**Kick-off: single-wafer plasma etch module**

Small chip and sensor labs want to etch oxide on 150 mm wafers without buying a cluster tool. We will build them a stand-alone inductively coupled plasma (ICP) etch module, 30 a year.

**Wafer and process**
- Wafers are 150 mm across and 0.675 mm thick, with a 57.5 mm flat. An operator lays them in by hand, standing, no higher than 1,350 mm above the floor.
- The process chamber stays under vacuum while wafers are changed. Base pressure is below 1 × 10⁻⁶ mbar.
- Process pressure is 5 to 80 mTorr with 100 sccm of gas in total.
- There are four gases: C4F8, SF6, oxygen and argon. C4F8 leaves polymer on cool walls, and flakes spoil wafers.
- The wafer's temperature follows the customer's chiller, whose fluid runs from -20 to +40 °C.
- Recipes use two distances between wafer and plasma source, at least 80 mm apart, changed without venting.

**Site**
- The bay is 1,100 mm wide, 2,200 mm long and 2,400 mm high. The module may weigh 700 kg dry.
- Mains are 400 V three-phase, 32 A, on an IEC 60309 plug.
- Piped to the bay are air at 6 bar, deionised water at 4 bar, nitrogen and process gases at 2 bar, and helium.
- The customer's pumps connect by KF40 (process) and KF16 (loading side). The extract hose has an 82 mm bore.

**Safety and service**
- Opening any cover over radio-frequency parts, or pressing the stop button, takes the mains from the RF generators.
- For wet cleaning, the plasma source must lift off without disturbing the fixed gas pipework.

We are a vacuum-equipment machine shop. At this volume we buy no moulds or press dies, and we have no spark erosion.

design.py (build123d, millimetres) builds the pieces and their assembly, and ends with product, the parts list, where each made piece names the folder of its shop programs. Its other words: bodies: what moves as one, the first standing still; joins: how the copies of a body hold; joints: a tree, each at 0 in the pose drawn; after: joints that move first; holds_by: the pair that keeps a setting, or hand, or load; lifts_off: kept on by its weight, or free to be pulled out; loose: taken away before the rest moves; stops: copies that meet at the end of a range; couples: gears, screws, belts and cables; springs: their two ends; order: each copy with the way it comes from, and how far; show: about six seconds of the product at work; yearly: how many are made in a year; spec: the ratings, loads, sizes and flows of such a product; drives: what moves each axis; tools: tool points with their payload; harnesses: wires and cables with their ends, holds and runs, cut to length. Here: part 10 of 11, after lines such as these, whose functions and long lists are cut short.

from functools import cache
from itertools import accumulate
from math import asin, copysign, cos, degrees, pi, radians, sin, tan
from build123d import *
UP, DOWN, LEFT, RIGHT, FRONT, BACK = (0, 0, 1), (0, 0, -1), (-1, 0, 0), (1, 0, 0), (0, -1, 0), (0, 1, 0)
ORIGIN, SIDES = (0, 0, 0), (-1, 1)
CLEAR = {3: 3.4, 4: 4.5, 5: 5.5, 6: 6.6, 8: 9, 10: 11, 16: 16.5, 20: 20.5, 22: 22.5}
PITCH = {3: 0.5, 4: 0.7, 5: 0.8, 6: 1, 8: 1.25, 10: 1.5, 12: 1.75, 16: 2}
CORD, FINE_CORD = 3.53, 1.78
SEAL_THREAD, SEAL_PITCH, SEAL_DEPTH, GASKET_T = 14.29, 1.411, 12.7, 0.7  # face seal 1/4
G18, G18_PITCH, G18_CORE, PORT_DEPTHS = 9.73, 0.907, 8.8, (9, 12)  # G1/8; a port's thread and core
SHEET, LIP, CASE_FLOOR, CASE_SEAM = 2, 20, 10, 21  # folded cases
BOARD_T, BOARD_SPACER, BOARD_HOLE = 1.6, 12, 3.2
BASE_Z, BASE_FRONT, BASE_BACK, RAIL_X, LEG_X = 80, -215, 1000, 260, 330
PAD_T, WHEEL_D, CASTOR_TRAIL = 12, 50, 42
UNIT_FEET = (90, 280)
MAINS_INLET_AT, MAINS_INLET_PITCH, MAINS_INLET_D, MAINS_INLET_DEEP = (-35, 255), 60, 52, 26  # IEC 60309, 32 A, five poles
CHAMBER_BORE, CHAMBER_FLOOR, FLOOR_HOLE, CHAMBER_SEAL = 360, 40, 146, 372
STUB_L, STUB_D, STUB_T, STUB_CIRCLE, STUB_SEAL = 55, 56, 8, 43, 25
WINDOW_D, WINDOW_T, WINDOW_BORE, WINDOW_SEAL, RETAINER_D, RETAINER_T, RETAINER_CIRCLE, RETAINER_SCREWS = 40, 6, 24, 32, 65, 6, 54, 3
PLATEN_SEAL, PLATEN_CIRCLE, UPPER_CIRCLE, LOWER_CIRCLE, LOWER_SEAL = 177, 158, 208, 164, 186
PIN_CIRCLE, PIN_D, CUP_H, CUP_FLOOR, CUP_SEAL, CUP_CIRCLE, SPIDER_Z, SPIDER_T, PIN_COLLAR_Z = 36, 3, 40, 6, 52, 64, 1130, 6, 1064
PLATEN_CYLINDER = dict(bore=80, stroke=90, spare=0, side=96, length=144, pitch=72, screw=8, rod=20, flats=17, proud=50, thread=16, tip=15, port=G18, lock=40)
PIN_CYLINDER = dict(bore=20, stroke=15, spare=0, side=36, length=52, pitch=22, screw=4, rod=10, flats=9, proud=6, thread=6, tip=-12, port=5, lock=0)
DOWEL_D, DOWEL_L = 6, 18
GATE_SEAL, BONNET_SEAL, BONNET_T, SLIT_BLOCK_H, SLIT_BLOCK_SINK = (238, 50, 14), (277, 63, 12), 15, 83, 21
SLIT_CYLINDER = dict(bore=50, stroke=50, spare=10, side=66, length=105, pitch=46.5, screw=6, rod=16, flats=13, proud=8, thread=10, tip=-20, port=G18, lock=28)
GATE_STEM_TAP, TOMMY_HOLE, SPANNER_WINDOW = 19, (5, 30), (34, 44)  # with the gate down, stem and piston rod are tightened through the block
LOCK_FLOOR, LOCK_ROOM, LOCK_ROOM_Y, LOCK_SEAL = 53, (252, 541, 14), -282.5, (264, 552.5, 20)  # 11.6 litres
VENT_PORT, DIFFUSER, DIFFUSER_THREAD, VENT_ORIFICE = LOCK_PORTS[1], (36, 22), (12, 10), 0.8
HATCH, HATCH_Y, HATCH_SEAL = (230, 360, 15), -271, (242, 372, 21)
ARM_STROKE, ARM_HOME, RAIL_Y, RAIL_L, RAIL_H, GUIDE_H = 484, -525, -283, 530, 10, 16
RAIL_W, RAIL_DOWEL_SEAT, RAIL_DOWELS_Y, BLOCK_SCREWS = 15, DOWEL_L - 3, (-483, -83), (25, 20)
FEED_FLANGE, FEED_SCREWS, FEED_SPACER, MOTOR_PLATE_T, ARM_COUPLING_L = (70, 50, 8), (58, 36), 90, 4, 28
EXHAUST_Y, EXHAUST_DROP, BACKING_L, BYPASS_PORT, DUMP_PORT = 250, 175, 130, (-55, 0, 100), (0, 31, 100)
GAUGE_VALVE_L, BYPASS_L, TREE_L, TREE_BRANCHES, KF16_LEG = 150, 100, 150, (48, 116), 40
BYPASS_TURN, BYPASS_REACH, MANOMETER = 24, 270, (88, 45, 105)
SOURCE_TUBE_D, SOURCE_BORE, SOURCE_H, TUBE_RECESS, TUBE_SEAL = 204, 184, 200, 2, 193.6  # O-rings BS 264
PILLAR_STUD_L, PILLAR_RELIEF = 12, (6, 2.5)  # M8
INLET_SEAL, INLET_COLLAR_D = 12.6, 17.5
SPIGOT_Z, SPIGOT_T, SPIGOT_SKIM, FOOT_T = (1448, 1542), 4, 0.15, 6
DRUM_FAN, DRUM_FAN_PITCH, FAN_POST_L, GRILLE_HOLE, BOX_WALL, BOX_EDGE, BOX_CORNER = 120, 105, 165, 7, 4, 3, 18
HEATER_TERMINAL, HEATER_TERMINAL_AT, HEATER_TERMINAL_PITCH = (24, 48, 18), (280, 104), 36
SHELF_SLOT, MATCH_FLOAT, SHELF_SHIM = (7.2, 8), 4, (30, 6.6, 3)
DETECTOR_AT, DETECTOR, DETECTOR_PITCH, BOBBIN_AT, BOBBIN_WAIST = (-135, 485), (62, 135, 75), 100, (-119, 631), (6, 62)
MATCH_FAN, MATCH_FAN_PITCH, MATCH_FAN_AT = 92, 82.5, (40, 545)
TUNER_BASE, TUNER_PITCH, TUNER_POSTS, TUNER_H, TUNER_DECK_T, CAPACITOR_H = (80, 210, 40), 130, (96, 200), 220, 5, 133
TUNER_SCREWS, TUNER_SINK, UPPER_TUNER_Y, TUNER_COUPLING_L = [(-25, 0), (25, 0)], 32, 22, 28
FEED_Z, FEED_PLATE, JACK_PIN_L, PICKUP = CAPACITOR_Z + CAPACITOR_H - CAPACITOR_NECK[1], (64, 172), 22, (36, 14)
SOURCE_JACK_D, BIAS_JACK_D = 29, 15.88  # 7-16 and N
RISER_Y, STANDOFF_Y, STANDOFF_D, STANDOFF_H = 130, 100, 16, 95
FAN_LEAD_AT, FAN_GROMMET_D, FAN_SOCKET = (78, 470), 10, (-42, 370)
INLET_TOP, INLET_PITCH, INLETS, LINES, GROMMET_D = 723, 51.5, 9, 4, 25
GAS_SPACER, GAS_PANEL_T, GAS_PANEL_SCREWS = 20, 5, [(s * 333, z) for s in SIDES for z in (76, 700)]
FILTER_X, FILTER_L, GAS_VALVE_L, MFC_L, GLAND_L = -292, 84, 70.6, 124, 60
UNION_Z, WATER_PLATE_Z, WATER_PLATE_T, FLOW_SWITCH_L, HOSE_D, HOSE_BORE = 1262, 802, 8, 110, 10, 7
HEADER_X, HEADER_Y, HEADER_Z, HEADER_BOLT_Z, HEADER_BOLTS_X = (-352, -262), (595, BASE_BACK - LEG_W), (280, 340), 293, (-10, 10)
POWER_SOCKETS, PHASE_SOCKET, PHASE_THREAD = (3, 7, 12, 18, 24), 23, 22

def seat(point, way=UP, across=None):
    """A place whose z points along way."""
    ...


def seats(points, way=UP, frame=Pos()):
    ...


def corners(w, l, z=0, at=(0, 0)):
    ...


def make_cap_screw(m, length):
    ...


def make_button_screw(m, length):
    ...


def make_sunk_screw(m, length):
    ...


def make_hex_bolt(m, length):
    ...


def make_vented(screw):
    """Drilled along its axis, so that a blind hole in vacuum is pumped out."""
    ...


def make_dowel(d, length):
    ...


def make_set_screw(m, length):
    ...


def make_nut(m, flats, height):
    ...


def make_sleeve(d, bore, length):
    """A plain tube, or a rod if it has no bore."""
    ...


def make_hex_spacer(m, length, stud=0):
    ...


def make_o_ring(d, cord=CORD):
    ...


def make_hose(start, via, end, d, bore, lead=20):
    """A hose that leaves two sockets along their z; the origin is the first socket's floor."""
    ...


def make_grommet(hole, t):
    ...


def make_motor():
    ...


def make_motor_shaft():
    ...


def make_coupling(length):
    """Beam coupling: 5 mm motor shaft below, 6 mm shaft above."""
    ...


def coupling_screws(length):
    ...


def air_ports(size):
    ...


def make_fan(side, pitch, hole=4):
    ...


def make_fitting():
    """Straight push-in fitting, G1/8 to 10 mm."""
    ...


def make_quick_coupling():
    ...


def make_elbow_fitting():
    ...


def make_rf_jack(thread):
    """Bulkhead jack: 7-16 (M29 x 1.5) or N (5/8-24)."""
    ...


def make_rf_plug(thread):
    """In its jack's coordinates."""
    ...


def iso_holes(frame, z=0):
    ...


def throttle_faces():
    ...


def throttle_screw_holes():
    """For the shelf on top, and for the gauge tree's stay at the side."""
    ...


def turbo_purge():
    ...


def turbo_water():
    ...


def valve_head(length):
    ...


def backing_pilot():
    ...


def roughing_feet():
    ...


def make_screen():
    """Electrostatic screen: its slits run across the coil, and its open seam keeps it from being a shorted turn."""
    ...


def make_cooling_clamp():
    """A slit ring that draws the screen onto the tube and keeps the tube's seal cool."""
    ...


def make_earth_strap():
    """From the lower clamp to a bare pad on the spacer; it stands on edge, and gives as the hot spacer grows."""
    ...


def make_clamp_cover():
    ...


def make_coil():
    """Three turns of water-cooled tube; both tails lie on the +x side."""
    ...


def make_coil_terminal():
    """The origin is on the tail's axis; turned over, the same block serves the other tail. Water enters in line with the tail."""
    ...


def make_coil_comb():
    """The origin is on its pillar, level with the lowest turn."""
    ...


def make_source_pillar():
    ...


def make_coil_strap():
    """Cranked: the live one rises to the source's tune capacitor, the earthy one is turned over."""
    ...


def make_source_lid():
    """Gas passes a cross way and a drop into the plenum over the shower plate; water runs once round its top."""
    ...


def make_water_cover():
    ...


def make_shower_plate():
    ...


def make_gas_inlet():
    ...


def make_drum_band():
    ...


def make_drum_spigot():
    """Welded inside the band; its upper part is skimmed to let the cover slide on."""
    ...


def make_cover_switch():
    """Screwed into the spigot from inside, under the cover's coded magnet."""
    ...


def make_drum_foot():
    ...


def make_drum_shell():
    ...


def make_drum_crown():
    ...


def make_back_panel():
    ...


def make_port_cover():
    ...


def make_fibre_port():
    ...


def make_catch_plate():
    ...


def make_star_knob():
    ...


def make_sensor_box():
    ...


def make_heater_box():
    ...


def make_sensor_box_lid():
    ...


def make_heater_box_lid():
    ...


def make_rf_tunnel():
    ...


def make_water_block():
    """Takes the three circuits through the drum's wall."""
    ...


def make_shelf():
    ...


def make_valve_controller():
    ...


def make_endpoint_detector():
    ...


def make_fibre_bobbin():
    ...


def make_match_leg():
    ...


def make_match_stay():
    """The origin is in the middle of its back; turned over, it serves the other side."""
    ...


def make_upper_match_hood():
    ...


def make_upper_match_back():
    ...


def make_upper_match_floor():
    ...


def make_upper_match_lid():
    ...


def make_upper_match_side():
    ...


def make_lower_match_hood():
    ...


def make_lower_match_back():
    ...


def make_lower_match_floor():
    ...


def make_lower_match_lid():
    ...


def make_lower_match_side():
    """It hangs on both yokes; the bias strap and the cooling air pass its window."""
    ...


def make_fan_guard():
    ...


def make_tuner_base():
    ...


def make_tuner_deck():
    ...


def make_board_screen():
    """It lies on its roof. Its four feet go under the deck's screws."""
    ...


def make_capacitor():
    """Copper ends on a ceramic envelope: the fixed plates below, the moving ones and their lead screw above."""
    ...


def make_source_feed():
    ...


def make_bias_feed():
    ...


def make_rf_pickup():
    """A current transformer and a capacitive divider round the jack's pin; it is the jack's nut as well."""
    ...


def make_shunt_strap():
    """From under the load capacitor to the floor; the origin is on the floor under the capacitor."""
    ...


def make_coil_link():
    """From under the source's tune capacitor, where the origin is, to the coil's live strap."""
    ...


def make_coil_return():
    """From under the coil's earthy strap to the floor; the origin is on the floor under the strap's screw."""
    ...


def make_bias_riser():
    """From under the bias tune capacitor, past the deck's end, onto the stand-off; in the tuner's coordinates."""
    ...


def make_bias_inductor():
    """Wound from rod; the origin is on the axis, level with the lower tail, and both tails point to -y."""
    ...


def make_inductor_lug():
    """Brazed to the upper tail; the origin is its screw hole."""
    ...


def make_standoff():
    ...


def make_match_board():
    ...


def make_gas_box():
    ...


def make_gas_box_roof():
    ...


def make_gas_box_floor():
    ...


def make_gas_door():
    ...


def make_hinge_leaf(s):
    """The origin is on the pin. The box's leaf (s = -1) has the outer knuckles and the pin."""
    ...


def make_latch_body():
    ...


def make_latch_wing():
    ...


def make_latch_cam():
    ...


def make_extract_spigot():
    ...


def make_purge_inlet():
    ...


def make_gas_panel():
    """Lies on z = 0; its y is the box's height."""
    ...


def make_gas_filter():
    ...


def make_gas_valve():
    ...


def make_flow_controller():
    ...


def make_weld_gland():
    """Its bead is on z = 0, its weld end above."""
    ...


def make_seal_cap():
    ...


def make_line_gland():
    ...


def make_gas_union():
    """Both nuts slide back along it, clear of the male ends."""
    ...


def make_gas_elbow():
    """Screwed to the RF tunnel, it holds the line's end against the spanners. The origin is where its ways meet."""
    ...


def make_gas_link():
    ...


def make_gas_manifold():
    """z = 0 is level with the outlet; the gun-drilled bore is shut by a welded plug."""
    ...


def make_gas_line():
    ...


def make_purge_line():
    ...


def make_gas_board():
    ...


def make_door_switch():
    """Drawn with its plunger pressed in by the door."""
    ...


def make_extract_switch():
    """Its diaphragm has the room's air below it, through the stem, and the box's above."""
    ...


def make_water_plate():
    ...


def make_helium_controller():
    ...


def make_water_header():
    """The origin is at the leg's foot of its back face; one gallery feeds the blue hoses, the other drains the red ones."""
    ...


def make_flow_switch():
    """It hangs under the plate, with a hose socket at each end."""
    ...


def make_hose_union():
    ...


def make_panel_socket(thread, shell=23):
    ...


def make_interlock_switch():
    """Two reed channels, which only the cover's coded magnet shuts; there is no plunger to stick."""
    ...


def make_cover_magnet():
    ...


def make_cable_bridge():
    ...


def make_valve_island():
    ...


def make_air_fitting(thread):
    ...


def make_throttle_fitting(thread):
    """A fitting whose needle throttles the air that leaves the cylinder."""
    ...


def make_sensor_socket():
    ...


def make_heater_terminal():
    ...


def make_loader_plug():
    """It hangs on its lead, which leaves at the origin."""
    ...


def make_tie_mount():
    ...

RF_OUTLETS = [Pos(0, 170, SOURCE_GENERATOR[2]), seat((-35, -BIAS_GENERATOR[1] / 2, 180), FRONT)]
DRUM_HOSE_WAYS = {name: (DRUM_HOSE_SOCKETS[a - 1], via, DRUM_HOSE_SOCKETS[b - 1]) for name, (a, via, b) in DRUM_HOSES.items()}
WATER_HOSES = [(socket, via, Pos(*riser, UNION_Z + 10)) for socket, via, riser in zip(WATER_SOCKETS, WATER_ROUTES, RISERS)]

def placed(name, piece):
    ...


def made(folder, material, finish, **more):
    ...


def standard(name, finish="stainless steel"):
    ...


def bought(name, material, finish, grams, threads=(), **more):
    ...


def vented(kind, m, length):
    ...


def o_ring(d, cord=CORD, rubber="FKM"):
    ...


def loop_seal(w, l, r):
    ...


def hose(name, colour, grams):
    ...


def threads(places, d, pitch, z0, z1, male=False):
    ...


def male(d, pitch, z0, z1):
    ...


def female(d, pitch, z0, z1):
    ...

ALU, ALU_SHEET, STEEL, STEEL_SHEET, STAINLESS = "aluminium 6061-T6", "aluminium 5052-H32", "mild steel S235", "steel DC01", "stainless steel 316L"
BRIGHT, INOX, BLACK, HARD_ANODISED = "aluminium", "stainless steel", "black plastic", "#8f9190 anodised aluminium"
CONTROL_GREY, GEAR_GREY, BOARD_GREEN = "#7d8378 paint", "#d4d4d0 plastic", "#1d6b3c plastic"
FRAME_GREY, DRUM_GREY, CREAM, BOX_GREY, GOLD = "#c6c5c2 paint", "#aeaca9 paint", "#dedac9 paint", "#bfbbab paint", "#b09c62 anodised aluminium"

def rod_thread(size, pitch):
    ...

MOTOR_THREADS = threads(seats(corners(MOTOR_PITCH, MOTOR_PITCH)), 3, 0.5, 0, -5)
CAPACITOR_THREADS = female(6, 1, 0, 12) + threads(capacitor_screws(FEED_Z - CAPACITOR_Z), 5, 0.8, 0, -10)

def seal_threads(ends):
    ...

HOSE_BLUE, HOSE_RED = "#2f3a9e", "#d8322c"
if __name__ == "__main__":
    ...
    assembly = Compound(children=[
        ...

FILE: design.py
        *placed("Screen", make_screen()),  # Screen
        *placed("Cooling clamp", make_cooling_clamp()),  # Cooling clamp
        *placed("Clamp cover", make_clamp_cover()),  # Clamp cover
        *placed("Earth strap", make_earth_strap()),  # Earth strap
        *placed("Cap screw M6x30", make_cap_screw(6, 30)),  # Cap screw M6x30
        *placed("Source pillar", make_source_pillar()),  # Source pillar
        *placed("Coil", make_coil()),  # Coil
        *placed("Coil terminal", make_coil_terminal()),  # Coil terminal
        *placed("Coil comb", make_coil_comb()),  # Coil comb
        *placed("Coil strap", make_coil_strap()),  # Coil strap
        *placed("Source lid", make_source_lid()),  # Source lid
        *placed("Water cover", make_water_cover()),  # Water cover
        *placed("Shower plate", make_shower_plate()),  # Shower plate
        *placed("Gas inlet", make_gas_inlet()),  # Gas inlet
        *placed("Inlet seal", make_o_ring(INLET_SEAL, FINE_CORD)),  # Inlet seal
        *placed("Drum band", make_drum_band()),  # Drum band
        *placed("Drum foot", make_drum_foot()),  # Drum foot
        *placed("Drum spigot", make_drum_spigot()),  # Drum spigot
        *placed("Cover switch", make_cover_switch()),  # Cover switch
        *placed("Drum shell", make_drum_shell()),  # Drum shell
        *placed("Drum crown", make_drum_crown()),  # Drum crown
        *placed("Drum fan", make_fan(DRUM_FAN, DRUM_FAN_PITCH, CLEAR[4])),  # Drum fan
        *placed("Fan post", make_hex_spacer(4, FAN_POST_L, 8)),  # Fan post
        *placed("Star knob", make_star_knob()),  # Star knob
        *placed("Catch plate", make_catch_plate()),  # Catch plate
        *placed("Port cover", make_port_cover()),  # Port cover
        *placed("Fibre port", make_fibre_port()),  # Fibre port
        *placed("Sensor box", make_sensor_box()),  # Sensor box
        *placed("Heater box", make_heater_box()),  # Heater box
        *placed("Heater terminal", make_heater_terminal()),  # Heater terminal
        *placed("Sensor socket", make_sensor_socket()),  # Sensor socket
        *placed("Sensor box lid", make_sensor_box_lid()),  # Sensor box lid
        *placed("Heater box lid", make_heater_box_lid()),  # Heater box lid
        *placed("Back panel", make_back_panel()),  # Back panel
        *placed("RF tunnel", make_rf_tunnel()),  # RF tunnel
        *placed("Water block", make_water_block()),  # Water block
        *placed("Lid inlet hose", make_hose(*DRUM_HOSE_WAYS["Lid inlet"], HOSE_D, HOSE_BORE)),  # Lid inlet hose
        *placed("Lid outlet hose", make_hose(*DRUM_HOSE_WAYS["Lid outlet"], HOSE_D, HOSE_BORE)),  # Lid outlet hose
        *placed("Coil outlet hose", make_hose(*DRUM_HOSE_WAYS["Coil outlet"], HOSE_D, HOSE_BORE)),  # Coil outlet hose
        *placed("Coil inlet hose", make_hose(*DRUM_HOSE_WAYS["Coil inlet"], HOSE_D, HOSE_BORE)),  # Coil inlet hose
        *placed("Clamp outlet hose", make_hose(*DRUM_HOSE_WAYS["Clamp outlet"], HOSE_D, HOSE_BORE)),  # Clamp outlet hose
        *placed("Clamp inlet hose", make_hose(*DRUM_HOSE_WAYS["Clamp inlet"], HOSE_D, HOSE_BORE)),  # Clamp inlet hose
        *placed("Clamp link hose", make_hose(*DRUM_HOSE_WAYS["Clamp link"], HOSE_D, HOSE_BORE)),  # Clamp link hose
        *placed("Shelf", make_shelf()),  # Shelf
        *placed("Shelf shim", make_sleeve(*SHELF_SHIM)),  # Shelf shim
        *placed("Valve controller", make_valve_controller()),  # Valve controller
        *placed("Endpoint detector", make_endpoint_detector()),  # Endpoint detector
        *placed("Fibre bobbin", make_fibre_bobbin()),  # Fibre bobbin
        *placed("Match leg", make_match_leg()),  # Match leg
        *placed("Upper match floor", make_upper_match_floor()),  # Upper match floor
        *placed("Upper match hood", make_upper_match_hood()),  # Upper match hood
        *placed("Upper match back", make_upper_match_back()),  # Upper match back
        *placed("Upper match lid", make_upper_match_lid()),  # Upper match lid
        *placed("Upper match side", make_upper_match_side()),  # Upper match side
        *placed("Match stay", make_match_stay()),  # Match stay
        *placed("Source jack", make_rf_jack(SOURCE_JACK_D)),  # Source jack
        *placed("Bias jack", make_rf_jack(BIAS_JACK_D)),  # Bias jack
        *placed("Source plug", make_rf_plug(SOURCE_JACK_D)),  # Source plug
        *placed("Bias plug", make_rf_plug(BIAS_JACK_D)),  # Bias plug
        *placed("Lower match floor", make_lower_match_floor()),  # Lower match floor
        *placed("Lower match hood", make_lower_match_hood()),  # Lower match hood
        *placed("Lower match back", make_lower_match_back()),  # Lower match back
        *placed("Lower match lid", make_lower_match_lid()),  # Lower match lid
        *placed("Lower match side", make_lower_match_side()),  # Lower match side
        *placed("Match fan", make_fan(MATCH_FAN, MATCH_FAN_PITCH)),  # Match fan
        *placed("Fan guard", make_fan_guard()),  # Fan guard
        *placed("Fan grommet", make_grommet(FAN_GROMMET_D, SHEET)),  # Fan grommet
        *placed("Tuner base", make_tuner_base()),  # Tuner base
        *placed("Capacitor", make_capacitor()),  # Capacitor
        *placed("Capacitor shaft", make_sleeve(6, 0, 50)),  # Capacitor shaft
        *placed("Source feed", make_source_feed()),  # Source feed
        *placed("Bias feed", make_bias_feed()),  # Bias feed
        *placed("Shunt strap", make_shunt_strap()),  # Shunt strap
        *placed("Coil link", make_coil_link()),  # Coil link
        *placed("Coil return", make_coil_return()),  # Coil return
        *placed("Bias riser", make_bias_riser()),  # Bias riser
        *placed("Bias inductor", make_bias_inductor()),  # Bias inductor
        *placed("Inductor lug", make_inductor_lug()),  # Inductor lug
        *placed("Standoff", make_standoff()),  # Standoff
        *placed("RF pickup", make_rf_pickup()),  # RF pickup
        *placed("Match board", make_match_board()),  # Match board
        *placed("Tuner deck", make_tuner_deck()),  # Tuner deck
        *placed("Board screen", make_board_screen()),  # Board screen
        *placed("Tuner motor", make_motor()),  # Tuner motor
        *placed("Tuner motor shaft", make_motor_shaft()),  # Tuner motor shaft
        *placed("Tuner coupling", make_coupling(TUNER_COUPLING_L)),  # Tuner coupling
        *placed("Gas box", make_gas_box()),  # Gas box
        *placed("Gas box floor", make_gas_box_floor()),  # Gas box floor
        *placed("Gas box roof", make_gas_box_roof()),  # Gas box roof
        *placed("Extract spigot", make_extract_spigot()),  # Extract spigot
        *placed("Extract nut", make_sleeve(106, 90, 12)),  # Extract nut
        *placed("Purge inlet", make_purge_inlet()),  # Purge inlet
        *placed("Gas panel", make_gas_panel()),  # Gas panel
        *placed("Panel spacer", make_hex_spacer(5, GAS_SPACER)),  # Panel spacer
        *placed("Gas filter", make_gas_filter()),  # Gas filter
        *placed("Gas valve", make_gas_valve()),  # Gas valve
        *placed("Flow controller", make_flow_controller()),  # Flow controller
        *placed("Gasket", make_sleeve(11.9, 5.6, GASKET_T)),  # Gasket
        *placed("Weld gland", make_weld_gland()),  # Weld gland
        *placed("Gas link", make_gas_link()),  # Gas link
        *placed("Gas manifold", make_gas_manifold()),  # Gas manifold
        *placed("Manifold plug", make_sleeve(6, 0, 6)),  # Manifold plug
        *placed("Gas line", make_gas_line()),  # Gas line
        *placed("Line gland", make_line_gland()),  # Line gland
        *placed("Gas union", make_gas_union()),  # Gas union
        *placed("Gas elbow", make_gas_elbow()),  # Gas elbow
        *placed("Purge line", make_purge_line()),  # Purge line
        *placed("Gas board", make_gas_board()),  # Gas board
        *placed("Pilot island", make_valve_island()),  # Pilot island
        *placed("Door switch", make_door_switch()),  # Door switch
        *placed("Extract switch", make_extract_switch()),  # Extract switch
        *placed("Seal cap", make_seal_cap()),  # Seal cap
        *placed("Gas door", make_gas_door()),  # Gas door
        *placed("Box leaf", make_hinge_leaf(-1)),  # Box leaf
        *placed("Door leaf", make_hinge_leaf(1)),  # Door leaf
        *placed("Latch body", make_latch_body()),  # Latch body
        *placed("Latch wing", make_latch_wing()),  # Latch wing
        *placed("Latch cam", make_latch_cam()),  # Latch cam
        *placed("Water plate", make_water_plate()),  # Water plate
        *placed("Helium controller", make_helium_controller()),  # Helium controller
        *placed("Water header", make_water_header()),  # Water header
        *placed("Flow switch", make_flow_switch()),  # Flow switch
        *placed("Hose union", make_hose_union()),  # Hose union
        *placed("Quick coupling", make_quick_coupling()),  # Quick coupling
        *placed("Elbow fitting", make_elbow_fitting()),  # Elbow fitting
        *placed("Lid supply hose", make_hose(*WATER_HOSES[0], HOSE_D, HOSE_BORE)),  # Lid supply hose
        *placed("Lid return hose", make_hose(*WATER_HOSES[1], HOSE_D, HOSE_BORE)),  # Lid return hose
        *placed("Coil return hose", make_hose(*WATER_HOSES[2], HOSE_D, HOSE_BORE)),  # Coil return hose
        *placed("Coil supply hose", make_hose(*WATER_HOSES[3], HOSE_D, HOSE_BORE)),  # Coil supply hose
        *placed("Clamp return hose", make_hose(*WATER_HOSES[4], HOSE_D, HOSE_BORE)),  # Clamp return hose
        *placed("Clamp supply hose", make_hose(*WATER_HOSES[5], HOSE_D, HOSE_BORE)),  # Clamp supply hose
        *placed("Supply riser", make_sleeve(HOSE_D, HOSE_BORE, UNION_Z - WATER_PLATE_Z - 30)),  # Supply riser
        *placed("Return riser", make_sleeve(HOSE_D, HOSE_BORE, UNION_Z - WATER_PLATE_Z - 30)),  # Return riser
        *placed("Supply drop", make_sleeve(HOSE_D, HOSE_BORE, WATER_PLATE_Z - FLOW_SWITCH_L - HEADER_Z[1] + 6)),  # Supply drop
        *placed("Return drop", make_sleeve(HOSE_D, HOSE_BORE, WATER_PLATE_Z - FLOW_SWITCH_L - HEADER_Z[1] + 6)),  # Return drop
        *placed("Panel socket", make_panel_socket(16)),  # Panel socket
        *placed("Filter socket", make_panel_socket(16)),  # Filter socket
        *placed("Power socket", make_panel_socket(16)),  # Power socket
        *placed("Three-phase socket", make_panel_socket(PHASE_THREAD, 40)),  # Three-phase socket
        *placed("Interlock switch", make_interlock_switch()),  # Interlock switch
        *placed("Cover magnet", make_cover_magnet()),  # Cover magnet
        *placed("Tie mount", make_tie_mount()),  # Tie mount
        *placed("Cable bridge", make_cable_bridge()),  # Cable bridge
        *placed("Valve island", make_valve_island()),  # Valve island
        *placed("Small air fitting", make_air_fitting(5)),  # Small air fitting
        *placed("Throttle fitting", make_throttle_fitting(G18)),  # Throttle fitting
        *placed("Small throttle fitting", make_throttle_fitting(5)),  # Small throttle fitting
        *placed("Loader plug", make_loader_plug()),  # Loader plug
        *placed("Button screw M3x8", make_button_screw(3, 8)),  # Button screw M3x8
        *placed("Button screw M4x10", make_button_screw(4, 10)),  # Button screw M4x10
        *placed("Button screw M4x30", make_button_screw(4, 30)),  # Button screw M4x30
        *placed("Button screw M5x10", make_button_screw(5, 10)),  # Button screw M5x10
        *placed("Button screw M6x10", make_button_screw(6, 10)),  # Button screw M6x10
        *placed("Cap screw M4x12", make_cap_screw(4, 12)),  # Cap screw M4x12
        *placed("Cap screw M5x16", make_cap_screw(5, 16)),  # Cap screw M5x16
        *placed("Cap screw M5x35", make_cap_screw(5, 35)),  # Cap screw M5x35
        *placed("Cap screw M6x20", make_cap_screw(6, 20)),  # Cap screw M6x20
        *placed("Cap screw M6x70", make_cap_screw(6, 70)),  # Cap screw M6x70
        *placed("Cap screw M8x30", make_cap_screw(8, 30)),  # Cap screw M8x30
        *placed("Dowel 6x18", make_dowel(DOWEL_D, DOWEL_L)),  # Dowel 6x18
        *placed("Hex bolt M10x35", make_hex_bolt(10, 35)),  # Hex bolt M10x35
        *placed("Spacer M4x90", make_hex_spacer(4, FEED_SPACER, 16)),  # Spacer M4x90
        *placed("Spacer M5x220", make_hex_spacer(5, TUNER_H, 8)),  # Spacer M5x220
        *placed("Grommet", make_grommet(GROMMET_D, SHEET)),  # Grommet
        *placed("Nut M5", make_nut(5, 8, 4.7)),  # Nut M5
        *placed("Panel nut", make_nut(22, 27, 6)),  # Panel nut
        *placed("Port seal", make_o_ring(STUB_SEAL)),  # Port seal
        *placed("Hose fitting 10", make_fitting()),  # Hose fitting 10
        *placed("Hose fitting 6", make_air_fitting(G18)),  # Hose fitting 6
        *placed("Set screw M4x6", make_set_screw(4, 6)),  # Set screw M4x6
        *placed("Sunk screw M4x20", make_sunk_screw(4, 20)),  # Sunk screw M4x20
        *placed("Sunk screw M8x25", make_sunk_screw(8, 25)),  # Sunk screw M8x25
        *placed("Thin nut M16", make_nut(16, 24, 8)),  # Thin nut M16
        *placed("Vented cap screw", make_vented(make_cap_screw(3, 12))),  # Vented cap screw
        *placed("Vented sunk screw", make_vented(make_sunk_screw(4, 12))),  # Vented sunk screw
    ])

product = {
    "name": "ICP plasma etch module",
    "yearly": 30,
    "pieces": {
        # Frame
        "Side rail": made("side_rail", STEEL, FRAME_GREY),
        "Cross rail": made("cross_rail", STEEL, FRAME_GREY),
        "Rear rail": made("rear_rail", STEEL, FRAME_GREY),
        "Rail cap": made("rail_cap", STEEL, FRAME_GREY),
        "Base corner": made("base_corner", STEEL, FRAME_GREY),
        "Post": made("post", STEEL, FRAME_GREY),
        "Bearer": made("bearer", STEEL, FRAME_GREY),
        "Knee": made("knee", STEEL, FRAME_GREY),
        "Leg": made("leg", STEEL, FRAME_GREY),
        "Leg head": made("leg_head", STEEL, FRAME_GREY),
        "Leg sleeve": made("leg_sleeve", STEEL, FRAME_GREY),
        "Head cap": bought("ribbed tube insert 50 x 30", "LDPE", "light grey plastic", 7),
        "Shelf rail": made("shelf_rail", STEEL, FRAME_GREY),
        "Castor pad": made("castor_pad", STEEL, FRAME_GREY),
        "Castor": bought("levelling castor 50 mm, 250 kg, M12 stem", STEEL, "black paint", 620, male(12, 1.75, BASE_Z - PAD_T, BASE_Z - 1)),
        "Castor wheel": bought("levelling castor 50 mm, 250 kg, M12 stem", "PA6", BLACK, 60),
        "Deck": made("deck", STEEL, "black paint"),
        "Cable duct": bought("slotted cable duct 60 x 50", "PVC", BLACK, 320),
        "Anchor foot": made("anchor_foot", STEEL, BOX_GREY),
        "Anchor web": made("anchor_web", STEEL, BOX_GREY),
        "Anchor gusset": made("anchor_gusset", STEEL, BOX_GREY),
        # Units on the deck
        "Control floor": made("control_floor", ALU, BRIGHT),
        "Control hood": made("control_hood", ALU_SHEET, CONTROL_GREY),
        "Control back": made("control_back", ALU_SHEET, CONTROL_GREY),
        "Control lid": made("control_lid", ALU_SHEET, CONTROL_GREY),
        "Control plate": made("control_plate", ALU_SHEET, CONTROL_GREY),
        "Isolator": bought("rotary handle 22 mm with detent and door coupling", "PA6 V0", BLACK, 160, male(22, 1, 0, -14)),
        "Isolator knob": bought("rotary handle 22 mm with detent and door coupling", "PA6 V0", BLACK, 30),
        "Reset switch": bought("push button switch 22 mm, spring return, 1 NO, 24 V", "PA6", BLACK, 28, male(22, 1, 0, -14)),
        "Reset button": bought("push button switch 22 mm, spring return, 1 NO, 24 V", "PA6", "#2456b0 plastic", 4),
        "Isolator block": bought("isolator switch, 3 poles, 400 V 32 A, with shaft and rail clip", "PA6 V0", GEAR_GREY, 190),
        "Upper gear rail": bought("mounting rail TS35 x 7.5, 133 long", STEEL_SHEET, "zinc steel", 48),
        "Lower gear rail": bought("mounting rail TS35 x 7.5, 271 long", STEEL_SHEET, "zinc steel", 98),
        "End stop": bought("end clip for rail TS35", "PA6 V0", GEAR_GREY, 9),
        "Contactor": bought("contactor, 3 poles 400 V 32 A and one NC mirror contact, coil 24 V 4 W with suppressor, rail clip", "PA6 V0", GEAR_GREY, 540),
        "Safety relay": bought("safety relay, two channels with cross-fault detection, monitored hand reset, two contacts 6 A, 24 V 2 W, rail clip", "PA6 V0", "#e6c418 plastic", 190),
        "Heater relay": bought("solid-state relay 230 V 20 A with heat sink, input 24 V, rail clip", "PA6 V0", BLACK, 260),
        "Source breaker": bought("circuit breaker C16, 3 poles, 400 V, rail clip", "PA6 V0", GEAR_GREY, 345),
        "Breaker": bought("circuit breaker C10, 1 pole, 230 V, rail clip", "PA6 V0", GEAR_GREY, 115),
        "Busbar": bought("insulated comb busbar, 3 phases, 6 pins, 63 A", "PA6 V0", GEAR_GREY, 55),
        "Neutral block": bought("neutral distribution terminal block, 41 A, rail clip", "PA6 V0", "#3a6fc4 plastic", 70),
        "Earth block": bought("earth distribution terminal block with bonding foot, rail clip", "PA6 V0", "#7fae2c plastic", 95),
        "Power supply": bought("power supply 230 V to 24 V 10 A, rail clip", ALU_SHEET, BRIGHT, 600),
        "Mains inlet": bought("appliance inlet IEC 60309, 3P + N + E, 400 V 32 A", "PA6 V0", "#c0281e plastic", 210, threads(seats(corners(MAINS_INLET_PITCH, MAINS_INLET_PITCH)), 4, 0.7, 0, 10)),
        "Lacing bar": made("lacing_bar", ALU, BRIGHT),
        "Controller board": made("controller_board", "FR4", BOARD_GREEN),
        "Board spacer": bought("hexagon spacer M3 x 12, male and female", "brass C360", "nickel", 3, male(3, 0.5, 0, -5) + female(3, 0.5, BOARD_SPACER, BOARD_SPACER - 10)),
        "Source generator": bought("RF generator 13.56 MHz 3000 W, 400 V", ALU, "black paint", 24000, threads(seats(corners(*UNIT_FEET)), 6, 1, 0, 12) + threads([RF_OUTLETS[0]], 16, 2, 0, -16)),
        "Bias generator": bought("RF generator 13.56 MHz 600 W, 230 V", ALU, "black paint", 9000, threads(seats(corners(*UNIT_FEET)), 6, 1, 0, 12) + threads([RF_OUTLETS[1]], 16, 2, 0, -16)),
        "Purge valve": bought("needle valve 1/4 with M6 mounting stud", STAINLESS, INOX, 220, male(6, 1, 0, -8)),
        "Service panel": made("service_panel", STEEL, "black paint"),
        "Air regulator": bought("air filter regulator G1/8 with gauge and bulkhead inlet, set to 5.5 bar", "zinc", "#8d9196 paint", 320, male(16, 2, 0, -14) + female(G18, G18_PITCH, 48, 40)),
        "Bulkhead union": bought("bulkhead compression union 6 mm, M16", STAINLESS, INOX, 60, male(16, 2, 0, -14)),
        # Chamber
        "Chamber": made("chamber", ALU, BRIGHT),
        "Chamber bolt": standard("ISO4762 M10x70"),
        "Liner": made("liner", ALU_SHEET, HARD_ANODISED),
        "Chamber seal": o_ring(CHAMBER_SEAL),
        "Window seal": o_ring(WINDOW_SEAL),
        "Window": bought("quartz window 40 x 6", "quartz glass", "clear", 17),
        "UV filter": bought("UV-blocking filter glass 40 x 3, cut-off 420 nm, with laminated RF mesh", "soda-lime glass", "clear", 10),
        "Window retainer": made("window_retainer", ALU, BRIGHT),
        "Port stub": made("port_stub", STAINLESS, INOX),
        "Left shroud": made("left_shroud", ALU_SHEET, CREAM),
        "Right shroud": made("right_shroud", ALU_SHEET, CREAM),
        "Left shroud top": made("left_shroud_top", ALU_SHEET, CREAM),
        "Right shroud top": made("right_shroud_top", ALU_SHEET, CREAM),
        # Platen
        "Wafer": bought("silicon wafer 150", "crystal silicon", "#4a5068 plastic", 28, prop=True),
        "Chuck": made("chuck", "ceramic Al2O3", "white ceramic"),
        "Chuck pole": made("chuck_pole", "nickel alloy Kovar", "nickel"),
        "Pole rod": made("pole_rod", "nickel alloy Kovar", "nickel"),
        "Rod sleeve": bought("alumina insulating tube 6 x 3.2 x 390", "ceramic Al2O3", "white ceramic", 30),
        "Pole choke": bought("potted in-line RF choke 100 uH, 6 kV, with crimp socket 3 mm", "PTFE", "white plastic", 6),
        "Chuck dielectric": made("chuck_dielectric", "ceramic Al2O3", "white ceramic"),
        "Edge ring": made("edge_ring", "ceramic Al2O3", "white ceramic"),
        "Electrode": made("electrode", ALU, BRIGHT),
        "Electrode base": made("electrode_base", ALU, BRIGHT),
        "Coolant tail": made("coolant_tail", ALU, BRIGHT),
        "Helium tail": made("helium_tail", ALU, BRIGHT),
        "Porous plug": bought("porous alumina filter plug, 30 micrometre pores, in a dense alumina sleeve 5 x 16", "ceramic Al2O3", "white ceramic", 1),
        "Bias rod": made("bias_rod", ALU, BRIGHT),
        "Bias strap": made("bias_strap", "copper", "silver"),
        "Tail union": bought("compression union 6 mm", "PFA", "white plastic", 7),
        "Chuck supply": bought("bipolar HV module for electrostatic chucks, 1.5 kV 1 mA, RF-filtered outputs, 24 V 6 W", ALU, BRIGHT, 350),
        "Platen insulator": made("platen_insulator", "ceramic Al2O3", "white ceramic"),
        "Platen dish": made("platen_dish", ALU, HARD_ANODISED),
        "Platen stem": made("platen_stem", ALU, BRIGHT),
        "Platen seal": o_ring(PLATEN_SEAL),
        "Electrode bush": bought("insulating alumina shoulder bush for M5", "ceramic Al2O3", "white ceramic", 4),
        "Upper bellows flange": made("upper_bellows_flange", STAINLESS, INOX),
        "Platen bellows": made("platen_bellows", STAINLESS, INOX),
        "Lower bellows flange": made("lower_bellows_flange", STAINLESS, INOX),
        "Floor seal": o_ring(LOWER_SEAL),
        "Vented screw M5x20": vented("socket screw", 5, 20),
        "Pin cup": made("pin_cup", STAINLESS, INOX),
        "Pin guide": made("pin_guide", "PEEK", "#c8b48c plastic"),
        "Cup seal": o_ring(CUP_SEAL, FINE_CORD),
        "Pin bellows": made("pin_bellows", STAINLESS, INOX),
        "Pin stem": made("pin_stem", STAINLESS, INOX),
        "Pin spider": made("pin_spider", STAINLESS, INOX),
        "Lift pin": made("lift_pin", "titanium grade 2", "titanium"),
        "Push rod stud": standard("ROD M6x20"),
        "Push rod": made("push_rod", "PEEK", "#c8b48c plastic"),
        "Pin cylinder": bought("compact air cylinder ISO 21287 20 x 15", ALU, BRIGHT, 130, threads(air_ports(PIN_CYLINDER), 5, 0.8, 0, -7)),
        "Pin piston": bought("compact air cylinder ISO 21287 20 x 15", STAINLESS, INOX, 40, rod_thread(PIN_CYLINDER, 1)),
        "Pin cylinder screw": standard("ISO4762 M4x60"),
        "Upper yoke": made("upper_yoke", ALU, BRIGHT),
        "Lower yoke": made("lower_yoke", ALU, BRIGHT),
        "Yoke pillar": made("yoke_pillar", ALU, BRIGHT),
        "Ball bushing": bought("linear ball bushing 20 x 32 x 42", "bearing steel 100Cr6", "steel", 90),
        "Guide shaft": made("guide_shaft", "hardened shaft steel", "steel"),
        "Stud M10x35": standard("ROD M10x35"),
        "Cylinder plate": made("cylinder_plate", ALU, BRIGHT),
        "Platen cylinder": bought("compact air cylinder ISO 21287 80 x 90 with end cushions and rear end lock, 2100 N", ALU, BRIGHT, 1900, threads(air_ports(PLATEN_CYLINDER), G18, G18_PITCH, 0, -7)),
        "Platen piston": bought("compact air cylinder ISO 21287 80 x 90 with end cushions and rear end lock, 2100 N", STAINLESS, INOX, 700, rod_thread(PLATEN_CYLINDER, 1.5)),
        "Platen cylinder screw": standard("ISO4762 M8x160"),
        "Reed switch": bought("cylinder reed switch for a 4 mm round slot, with clamp screw, 24 V", "PA6", BLACK, 2),
        "Yoke cover": made("yoke_cover", ALU_SHEET, GOLD),
        "Yoke front": made("yoke_front", ALU_SHEET, GOLD),
        "Coolant elbow": bought("lagged bulkhead hose elbow M16", STAINLESS, "black rubber", 140, male(16, 2, 0, -13)),
        "Tail supply hose": hose("insulating coolant hose 14 x 10, 295 long", "white", 27),
        "Tail return hose": hose("insulating coolant hose 14 x 10, 230 long", "white", 21),
        "Hose clip": bought("one-ear hose clip 14", STAINLESS, INOX, 2),
        # Slit valve
        "Slit body": made("slit_body", ALU, BRIGHT),
        "Slit seal": loop_seal(*GATE_SEAL),
        "Slit bolt": standard("ISO4017 M8x25"),
        "Slit gate": made("slit_gate", ALU, HARD_ANODISED),
        "Gate pad": made("gate_pad", "PEEK", "#c8b48c plastic"),
        "Gate stem": made("gate_stem", STAINLESS, INOX, threads=threads([Pos()], 10, PITCH[10], 0, GATE_STEM_TAP)),
        "Gate bellows": made("gate_bellows", STAINLESS, INOX),
        "Bonnet": made("bonnet", STAINLESS, INOX),
        "Bonnet seal": loop_seal(*BONNET_SEAL),
        "Actuator block": made("actuator_block", ALU, BRIGHT),
        "Stem bush": bought("plain bush 16 x 20 x 25", "bronze CuSn12", "bronze", 25),
        "Slit cylinder": bought("compact air cylinder ISO 21287 50 x 60 with rear end lock", ALU, BRIGHT, 700, threads(air_ports(SLIT_CYLINDER), G18, G18_PITCH, 0, -7)),
        "Slit piston": bought("compact air cylinder ISO 21287 50 x 60 with rear end lock", STAINLESS, INOX, 220, rod_thread(SLIT_CYLINDER, 1.5)),
        "Slit cylinder screw": standard("ISO4762 M6x120"),
        "Slit pilot": bought("banjo check and throttle valve G1/8", "PA6-GF30", BLACK, 90, male(G18, G18_PITCH, 0, -6)),
        # Load lock
        "Lock body": made("lock_body", ALU, BRIGHT),
        "Lock seal": loop_seal(*LOCK_SEAL),
        "Lock top": made("lock_top", ALU, BRIGHT),
        "Lid seal": loop_seal(*HATCH_SEAL),
        "Lock lid": made("lock_lid", "acrylic", "clear"),
        "Hinge block": made("hinge_block", ALU, BRIGHT),
        "Hinge pin": bought("friction hinge insert 10 x 35, 3 N m, with flag and knurled shaft", STAINLESS, INOX, 11),
        "Hinge barrel": bought("friction hinge insert 10 x 35, 3 N m, with flag and knurled shaft", STAINLESS, INOX, 26),
        "Handle foot": bought("tubular handle 28 x 190", "PA6-GF30", BLACK, 70),
        "Handle tube": bought("tubular handle 28 x 190", ALU, BRIGHT, 60),
        "Lid magnet": standard("MAGNET 8x4", "nickel"),
        "Lid switch": bought("reed sensor 6 x 32, 24 V", "PA6", BLACK, 3),
        "Rail": bought("miniature linear guide 15 x 530, vacuum greased", "stainless steel 440C", INOX, 560),
        "Rail block": bought("miniature linear guide 15 x 530, vacuum greased", "stainless steel 440C", INOX, 60, threads(seats(corners(*BLOCK_SCREWS, GUIDE_H)), 3, 0.5, 0, -5)),
        "Arm stop": standard("ISO2338 6x35"),
        "Carriage": made("carriage", ALU, BRIGHT),
        "Arm magnet": bought("SmCo rod magnet 6 x 25", "magnet SmCo", "nickel", 6),
        "Arm sensor": bought("screw-in reed sensor M8 x 48, 24 V", STAINLESS, INOX, 12, male(8, 1.25, 0, -12)),
        "Belt clamp": made("belt_clamp", ALU, BRIGHT),
        "Arm beam": made("arm_beam", ALU, BRIGHT),
        "Blade": made("blade", ALU, HARD_ANODISED),
        "Belt": bought("toothed belt T2.5 x 1085 x 6, vacuum grade", "rubber PU", "#d8d2c0 plastic", 10),
        "Drive pulley": bought("toothed pulley T2.5, 20 teeth, bore 6", ALU, BRIGHT, 7, threads([seat((0, 7, -5), BACK)], 4, 0.7, 0, -4)),
        "Idler pulley": bought("idler pulley T2.5, 20 teeth, on ball-bearing stud M5", ALU, BRIGHT, 6),
        "Idler stud": bought("idler pulley T2.5, 20 teeth, on ball-bearing stud M5", STAINLESS, INOX, 7, male(5, 0.8, 0, -5.5)),
        "Tensioner": made("tensioner", STAINLESS, INOX),
        "Feedthrough": bought("ferrofluid rotary feedthrough, 6 mm shaft on two ball bearings, one at the tip of its 53 mm nose", STAINLESS, INOX, 580),
        "Feedthrough shaft": bought("ferrofluid rotary feedthrough, 6 mm shaft on two ball bearings, one at the tip of its 53 mm nose", STAINLESS, INOX, 32),
        "Vent diffuser": bought("sintered 316L vent diffuser 36 x 22, M12, with 0.8 mm orifice", STAINLESS, INOX, 70, male(DIFFUSER_THREAD[0], PITCH[12], 0, -DIFFUSER_THREAD[1])),
        "Motor plate": made("motor_plate", ALU_SHEET, BRIGHT),
        "Arm motor": bought("stepper motor NEMA 17 x 48, 24 V 1.7 A, 0.45 N m, with encoder", STEEL, "black paint", 390, MOTOR_THREADS),
        "Arm motor shaft": bought("stepper motor NEMA 17 x 48, 24 V 1.7 A, 0.45 N m, with encoder", STEEL, "steel", 7),
        "Arm coupling": bought("beam coupling 5 to 6", ALU, BRIGHT, 16, threads(coupling_screws(ARM_COUPLING_L), 4, 0.7, 0, -6)),
        "Cover batten": made("cover_batten", ALU, BRIGHT),
        "Lock cover": made("lock_cover", STEEL_SHEET, CREAM),
        "Cover side": made("cover_side", STEEL_SHEET, CREAM),
        "Cover tray": made("cover_tray", STEEL_SHEET, CREAM),
        "Tray grommet": bought("grommet 50 x 2", "rubber EPDM", "black rubber", 6),
        "Stop well": made("stop_well", STEEL_SHEET, "#b89a30 paint"),
        "Stop switch": bought("emergency stop switch 22 mm, latching, 2 NC, 24 V", "PA6", BLACK, 35, male(22, 1, 0, -14)),
        "Stop button": bought("emergency stop switch 22 mm, latching, 2 NC, 24 V", "PA6", "#c0281e plastic", 15),
        # Pumping line and gauges
        "Pump spool": made("pump_spool", ALU, BRIGHT),
        "ISO ring": bought("ISO 200 centring ring with FKM O-ring", ALU, BRIGHT, 110),
        "Throttle body": bought("pendulum control and isolation valve ISO-F 200, heated, geared stepper actuator 24 V", ALU, "black paint", 24000, threads([h for f in throttle_faces() for h in iso_holes(f)], 10, 1.5, 0, -20) + threads(throttle_screw_holes(), 6, 1, 0, -18)),
        "Throttle plate": bought("pendulum control and isolation valve ISO-F 200, heated, geared stepper actuator 24 V", ALU, HARD_ANODISED, 1300),
        "Turbo pump": bought("turbomolecular pump ISO-F 200, 1300 L/s, magnetic bearings, with controller, motor 230 V 800 W", STAINLESS, INOX, 33000, threads([turbo_purge(), *turbo_water()], G18, G18_PITCH, 0, -8)),

        "Turbo rotor": bought("turbomolecular pump ISO-F 200, 1300 L/s, magnetic bearings, with controller, motor 230 V 800 W", ALU, BRIGHT, 5000),
        "Backing valve": bought("pneumatic in-line valve KF40 with KF16 and G1/8 side ports", ALU, BRIGHT, 1300, threads([backing_pilot(), seat(DUMP_PORT, BACK)], G18, G18_PITCH, 0, -7)),
        "Foreline flange": bought("KF40 weld flange", STAINLESS, INOX, 60),
        "Foreline": made("foreline", STAINLESS, INOX),
        "Heater jacket": bought("wrap-round pipe heater 40 x 620, 230 V 150 W with thermostat and thermal fuse", "silicone", "#d9621e rubber", 500),
        "Pipe saddle": bought("pipe clamp half DIN 3015, 40", ALU, BRIGHT, 130),
        "Saddle block": made("saddle_block", ALU, BRIGHT),
        "Tree screw": standard("ISO4762 M6x90"),
        "Gauge valve": bought("pneumatic in-line valve KF16, long", STAINLESS, INOX, 600, threads([valve_head(GAUGE_VALVE_L)], G18, G18_PITCH, 125, 118)),
        "Gauge pilot": bought("pilot solenoid valve G1/8, 24 V 2 W", "PA6-GF30", "white plastic", 90, male(G18, G18_PITCH, 0, -6)),
        "Manometer": bought("heated capacitance manometer 100 mTorr, KF16, 24 V", STAINLESS, INOX, 900),
        "Bypass valve": bought("two-stage soft-start in-line valve KF16, pneumatic", STAINLESS, INOX, 1300, threads([valve_head(BYPASS_L)], G18, G18_PITCH, BYPASS_REACH, BYPASS_REACH - 7)),
        "Gauge tree": bought("double tee KF16", STAINLESS, INOX, 220),
        "Tree stay": made("tree_stay", ALU, BRIGHT),
        "Tree cap": made("tree_cap", ALU, BRIGHT),
        "Pirani gauge": bought("Pirani gauge KF16, 24 V", "PC", "white plastic", 120),
        "Foreline switch": bought("foreline pressure switch KF16, 24 V", STAINLESS, INOX, 110),
        "Switch elbow": bought("block elbow KF16", STAINLESS, INOX, 180),
        "Relief valve": bought("overpressure relief valve KF16, 0.1 bar", STAINLESS, INOX, 80),
        "Vacuum switch": bought("vacuum interlock switch KF16, 24 V", "PC", "white plastic", 110),
        "Lock valve": bought("solenoid angle valve KF16, 24 V 6 W", ALU, BRIGHT, 380),
        "Hose flange": bought("KF16 hose end", STAINLESS, INOX, 25),
        "Bypass hose": bought("corrugated vacuum hose DN16 x 1250", STAINLESS, INOX, 260, flexible=True),
        "Roughing hose": bought("corrugated vacuum hose DN16 x 1100", STAINLESS, INOX, 230, flexible=True),
        "Vent hose": bought("corrugated vacuum hose DN16 x 1150", STAINLESS, INOX, 240, flexible=True),
        "Roughing elbow": bought("bulkhead block elbow KF16 to DN16 weld end", STAINLESS, INOX, 450, threads(roughing_feet(), 6, 1, 0, -8)),
        "Vent filter": bought("nitrogen vent filter and diffuser, bulkhead M16, 6 mm compression inlet, DN16 weld end", STAINLESS, INOX, 300, male(16, 2, 0, -13)),
        "KF16 ring": bought("KF16 centring ring with FKM O-ring", STAINLESS, "black rubber", 5),
        "KF16 clamp": bought("KF16 hinged clamp", ALU, BRIGHT, 20),
        "KF16 clamp jaw": bought("KF16 hinged clamp", ALU, BRIGHT, 24),
        "KF40 ring": bought("KF40 centring ring with FKM O-ring", STAINLESS, "black rubber", 12),
        "KF40 clamp": bought("KF40 hinged clamp", ALU, BRIGHT, 36),
        "KF40 clamp jaw": bought("KF40 hinged clamp", ALU, BRIGHT, 40),
        # Source
        "Source spacer": made("source_spacer", ALU, HARD_ANODISED),
        "Thermal break": made("thermal_break", "GPO-3 laminate", "#9c3a2e plastic"),
        "Magnet": bought("SmCo rod magnet 12 x 80, magnetised across", "magnet SmCo", "nickel", 75),
        "Cartridge heater": bought("flanged cartridge heater 10 x 80, 230 V 400 W", STAINLESS, INOX, 38),
        "Heater cutout": bought("thermal cut-out 150 C with hand reset, 250 V 16 A, M4 stud", "ceramic steatite", "white ceramic", 12, male(4, 0.7, 0, -6)),
        "Spacer probe": bought("screw-in Pt100 temperature sensor M6", STAINLESS, INOX, 8, male(6, 1, 0, -10)),
        "Lead clip": bought("screw-in cable tie mount M5 with its tie, PEEK, for 240 C", "PEEK", "#c8b48c plastic", 2.5, male(5, 0.8, 0, -6)),
        "Tube seal": o_ring(TUBE_SEAL, rubber="FFKM"),
        "Source tube": made("source_tube", "ceramic Al2O3", "white ceramic"),
        "Screen": made("screen", ALU_SHEET, BRIGHT),
        "Cooling clamp": made("cooling_clamp", ALU, BRIGHT),
        "Clamp cover": made("clamp_cover", ALU, BRIGHT),
        "Earth strap": made("earth_strap", "copper", "silver"),
        "Cap screw M6x30": standard("ISO4762 M6x30"),
        "Source pillar": made("source_pillar", ALU, BRIGHT, threads=male(8, 1.25, -PILLAR_RELIEF[1], -PILLAR_STUD_L)),
        "Coil": made("coil", "copper", "silver"),
        "Coil terminal": made("coil_terminal", "copper", "silver"),
        "Coil comb": made("coil_comb", "PTFE", "white plastic"),
        "Coil strap": made("coil_strap", "copper", "silver"),
        "Source lid": made("source_lid", ALU, HARD_ANODISED),
        "Water cover": made("water_cover", ALU, HARD_ANODISED),
        "Shower plate": made("shower_plate", ALU, HARD_ANODISED),
        "Gas inlet": bought("face seal 1/4 male connector, G1/8 with O-ring groove", STAINLESS, INOX, 30, male(G18, G18_PITCH, 0, -7) + male(SEAL_THREAD, SEAL_PITCH, 17.2, 6.3)),
        "Inlet seal": o_ring(INLET_SEAL, FINE_CORD),
        # Drum
        "Drum band": made("drum_band", ALU_SHEET, DRUM_GREY),
        "Drum foot": made("drum_foot", ALU_SHEET, DRUM_GREY),
        "Drum spigot": made("drum_spigot", ALU_SHEET, BRIGHT),
        "Cover switch": bought("coded magnetic interlock switch, two channels, M12 x 1 stud, 24 V 0.1 A", STAINLESS, INOX, 28, male(12, 1, 0, 0.5 - SPIGOT_T)),
        "Drum shell": made("drum_shell", ALU_SHEET, DRUM_GREY),
        "Drum crown": made("drum_crown", ALU_SHEET, DRUM_GREY),
        "Drum fan": bought("fan 120 x 25, 24 V 5 W", "PBT-GF30", BLACK, 180),
        "Fan post": bought("hexagon spacer M4 x 165, male and female", STAINLESS, INOX, 55, male(4, 0.7, 0, -8) + female(4, 0.7, FAN_POST_L, FAN_POST_L - 10)),
        "Star knob": bought("lobed knob 58 with M8 x 14 stud", "PA6-GF30", BLACK, 55, male(8, 1.25, 0, -14)),
        "Catch plate": made("catch_plate", ALU_SHEET, "black paint"),
        "Port cover": made("port_cover", ALU_SHEET, "#55565a paint"),
        "Fibre port": bought("SMA fibre collimator M10 x 1", STAINLESS, INOX, 14, male(10, 1, 0, -5)),
        "Sensor box": made("sensor_box", ALU, DRUM_GREY),
        "Heater box": made("heater_box", ALU, DRUM_GREY),
        "Heater terminal": bought("terminal block, two bridged poles of five ways, 400 V 24 A", "ceramic steatite", "white ceramic", 55, threads(seats([(0, s * HEATER_TERMINAL_PITCH / 2, 0) for s in SIDES]), 3, 0.5, 0, 6)),
        "Sensor socket": bought("panel socket M12, 8 poles, M16 thread", "PA6-GF30", BLACK, 9, male(16, 2, 0, -12)),
        "Sensor box lid": made("sensor_box_lid", ALU_SHEET, DRUM_GREY),
        "Heater box lid": made("heater_box_lid", ALU_SHEET, "#3a3a3c paint"),
        "Back panel": made("back_panel", ALU_SHEET, DRUM_GREY),
        "RF tunnel": made("rf_tunnel", ALU, BRIGHT),
        "Water block": made("water_block", ALU, FRAME_GREY),
        "Lid inlet hose": hose("water hose 10 x 7, lid inlet", HOSE_BLUE, 13),
        "Lid outlet hose": hose("water hose 10 x 7, lid outlet", HOSE_RED, 16),
        "Coil outlet hose": hose("water hose 10 x 7, coil outlet", HOSE_RED, 7),
        "Coil inlet hose": hose("water hose 10 x 7, coil inlet", HOSE_BLUE, 22),
        "Clamp outlet hose": hose("water hose 10 x 7, clamp outlet", HOSE_RED, 8),
        "Clamp inlet hose": hose("water hose 10 x 7, clamp inlet", HOSE_BLUE, 8),
        "Clamp link hose": hose("water hose 10 x 7, clamp link", HOSE_BLUE, 13),
        # Shelf and matching units
        "Shelf": made("shelf", ALU_SHEET, CREAM),
        "Shelf shim": bought("laminated shim washer 30 x 6.6, peeled to the gap", ALU, BRIGHT, 5.5),
        "Valve controller": bought("adaptive pressure controller 24 V 50 W", ALU, "black paint", 1100),
        "Endpoint detector": bought("optical endpoint detector 24 V 5 W", ALU, "#8d918c paint", 700, threads(seats([(0, s * DETECTOR_PITCH / 2, 0) for s in SIDES]), 8, 1.25, 0, 16)),
        "Fibre bobbin": made("fibre_bobbin", ALU, BRIGHT),
        "Match leg": made("match_leg", ALU, BRIGHT),
        "Upper match floor": made("upper_match_floor", ALU, BRIGHT),
        "Upper match hood": made("upper_match_hood", ALU_SHEET, BOX_GREY),
        "Upper match back": made("upper_match_back", ALU_SHEET, BOX_GREY),
        "Upper match lid": made("upper_match_lid", ALU_SHEET, BOX_GREY),
        "Upper match side": made("upper_match_side", ALU_SHEET, BOX_GREY),
        "Match stay": made("match_stay", ALU, FRAME_GREY),
        "Source jack": bought("7-16 bulkhead jack", "brass C360", "nickel", 110, male(16, 2, 0, -14) + male(29, 1.5, 22, 8)),
        "Bias jack": bought("N bulkhead jack", "brass C360", "nickel", 45, male(16, 2, 0, -14) + male(15.88, 1.058, 22, 8)),
        "Source plug": bought("7-16 cable plug", "brass C360", "nickel", 110, female(29, 1.5, 8, 22)),
        "Bias plug": bought("N cable plug", "brass C360", "nickel", 50, female(15.88, 1.058, 8, 22)),
        "Lower match floor": made("lower_match_floor", ALU, BRIGHT),
        "Lower match hood": made("lower_match_hood", ALU_SHEET, GOLD),
        "Lower match back": made("lower_match_back", ALU_SHEET, GOLD),
        "Lower match lid": made("lower_match_lid", ALU_SHEET, GOLD),
        "Lower match side": made("lower_match_side", ALU_SHEET, GOLD),
        "Match fan": bought("fan 92 x 25, 24 V 3 W", "PBT-GF30", BLACK, 105, threads(seats(corners(MATCH_FAN_PITCH, MATCH_FAN_PITCH)), 4, 0.7, 0, 25)),
        "Fan guard": bought("finger guard 92", "PA6", BLACK, 15),
        "Fan grommet": bought("grommet 10 x 2", "rubber EPDM", "black rubber", 0.6),
        "Tuner base": made("tuner_base", "PEI", "#b9802c plastic"),
        "Capacitor": bought("variable vacuum capacitor 25 to 1000 pF, 10 kV, ten turns", "copper", "copper", 1100, CAPACITOR_THREADS),
        "Capacitor shaft": bought("variable vacuum capacitor 25 to 1000 pF, 10 kV, ten turns", STAINLESS, INOX, 11),
        "Source feed": made("source_feed", "copper", "silver"),
        "Bias feed": made("bias_feed", "copper", "silver"),
        "Shunt strap": made("shunt_strap", "copper", "silver"),
        "Coil link": made("coil_link", "copper", "silver"),
        "Coil return": made("coil_return", "copper", "silver"),
        "Bias riser": made("bias_riser", "copper", "silver"),
        "Bias inductor": made("bias_inductor", "copper", "silver"),
        "Inductor lug": made("inductor_lug", "copper", "silver"),
        "Standoff": bought("stand-off insulator 16 x 95, M5 inserts", "ceramic steatite", "white plastic", 55, female(5, 0.8, 0, 10) + female(5, 0.8, STANDOFF_H, STANDOFF_H - 10)),
        "RF pickup": bought("RF voltage and current pickup, 13.56 MHz, M16", ALU, BRIGHT, 35, female(16, 2, 0, PICKUP[1])),
        "Match board": made("match_board", "FR4", BOARD_GREEN),
        "Tuner deck": made("tuner_deck", ALU_SHEET, BRIGHT),
        "Board screen": made("board_screen", ALU_SHEET, BRIGHT),
        "Tuner motor": bought("stepper motor NEMA 17 x 48, 24 V 1.7 A, 0.45 N m", STEEL, "black paint", 360, MOTOR_THREADS),
        "Tuner motor shaft": bought("stepper motor NEMA 17 x 48, 24 V 1.7 A, 0.45 N m", STEEL, "steel", 7),
        "Tuner coupling": bought("insulating beam coupling 5 to 6", "PEEK", "#c8b48c plastic", 14, threads(coupling_screws(TUNER_COUPLING_L), 4, 0.7, 0, -6)),
        # Gas box
        "Gas box": made("gas_box", STEEL_SHEET, BOX_GREY),
        "Gas box floor": made("gas_box_floor", STEEL_SHEET, BOX_GREY),
        "Gas box roof": made("gas_box_roof", STEEL_SHEET, BOX_GREY),
        "Extract spigot": bought("PVC tank connector and reducer 110 to 82", "PVC", "#6b6f72 plastic", 420, male(90, 2, 0, -16)),
        "Extract nut": bought("PVC back nut M90 x 2", "PVC", "#6b6f72 plastic", 40, female(90, 2, 0, 12)),
        "Purge inlet": bought("face seal 1/4 male bulkhead M16 with flow restrictor", STAINLESS, INOX, 70, male(16, 2, 0, -14) + male(SEAL_THREAD, SEAL_PITCH, 25.2, 14.3)),
        "Gas panel": made("gas_panel", ALU_SHEET, BRIGHT),
        "Panel spacer": bought("hexagon spacer M5 x 20", STAINLESS, INOX, 6, female(5, 0.8, 0, GAS_SPACER)),
        "Gas filter": bought("in-line gas filter, face seal 1/4 male", STAINLESS, INOX, 110, seal_threads([seat(ORIGIN, DOWN), Pos(0, 0, FILTER_L)])),
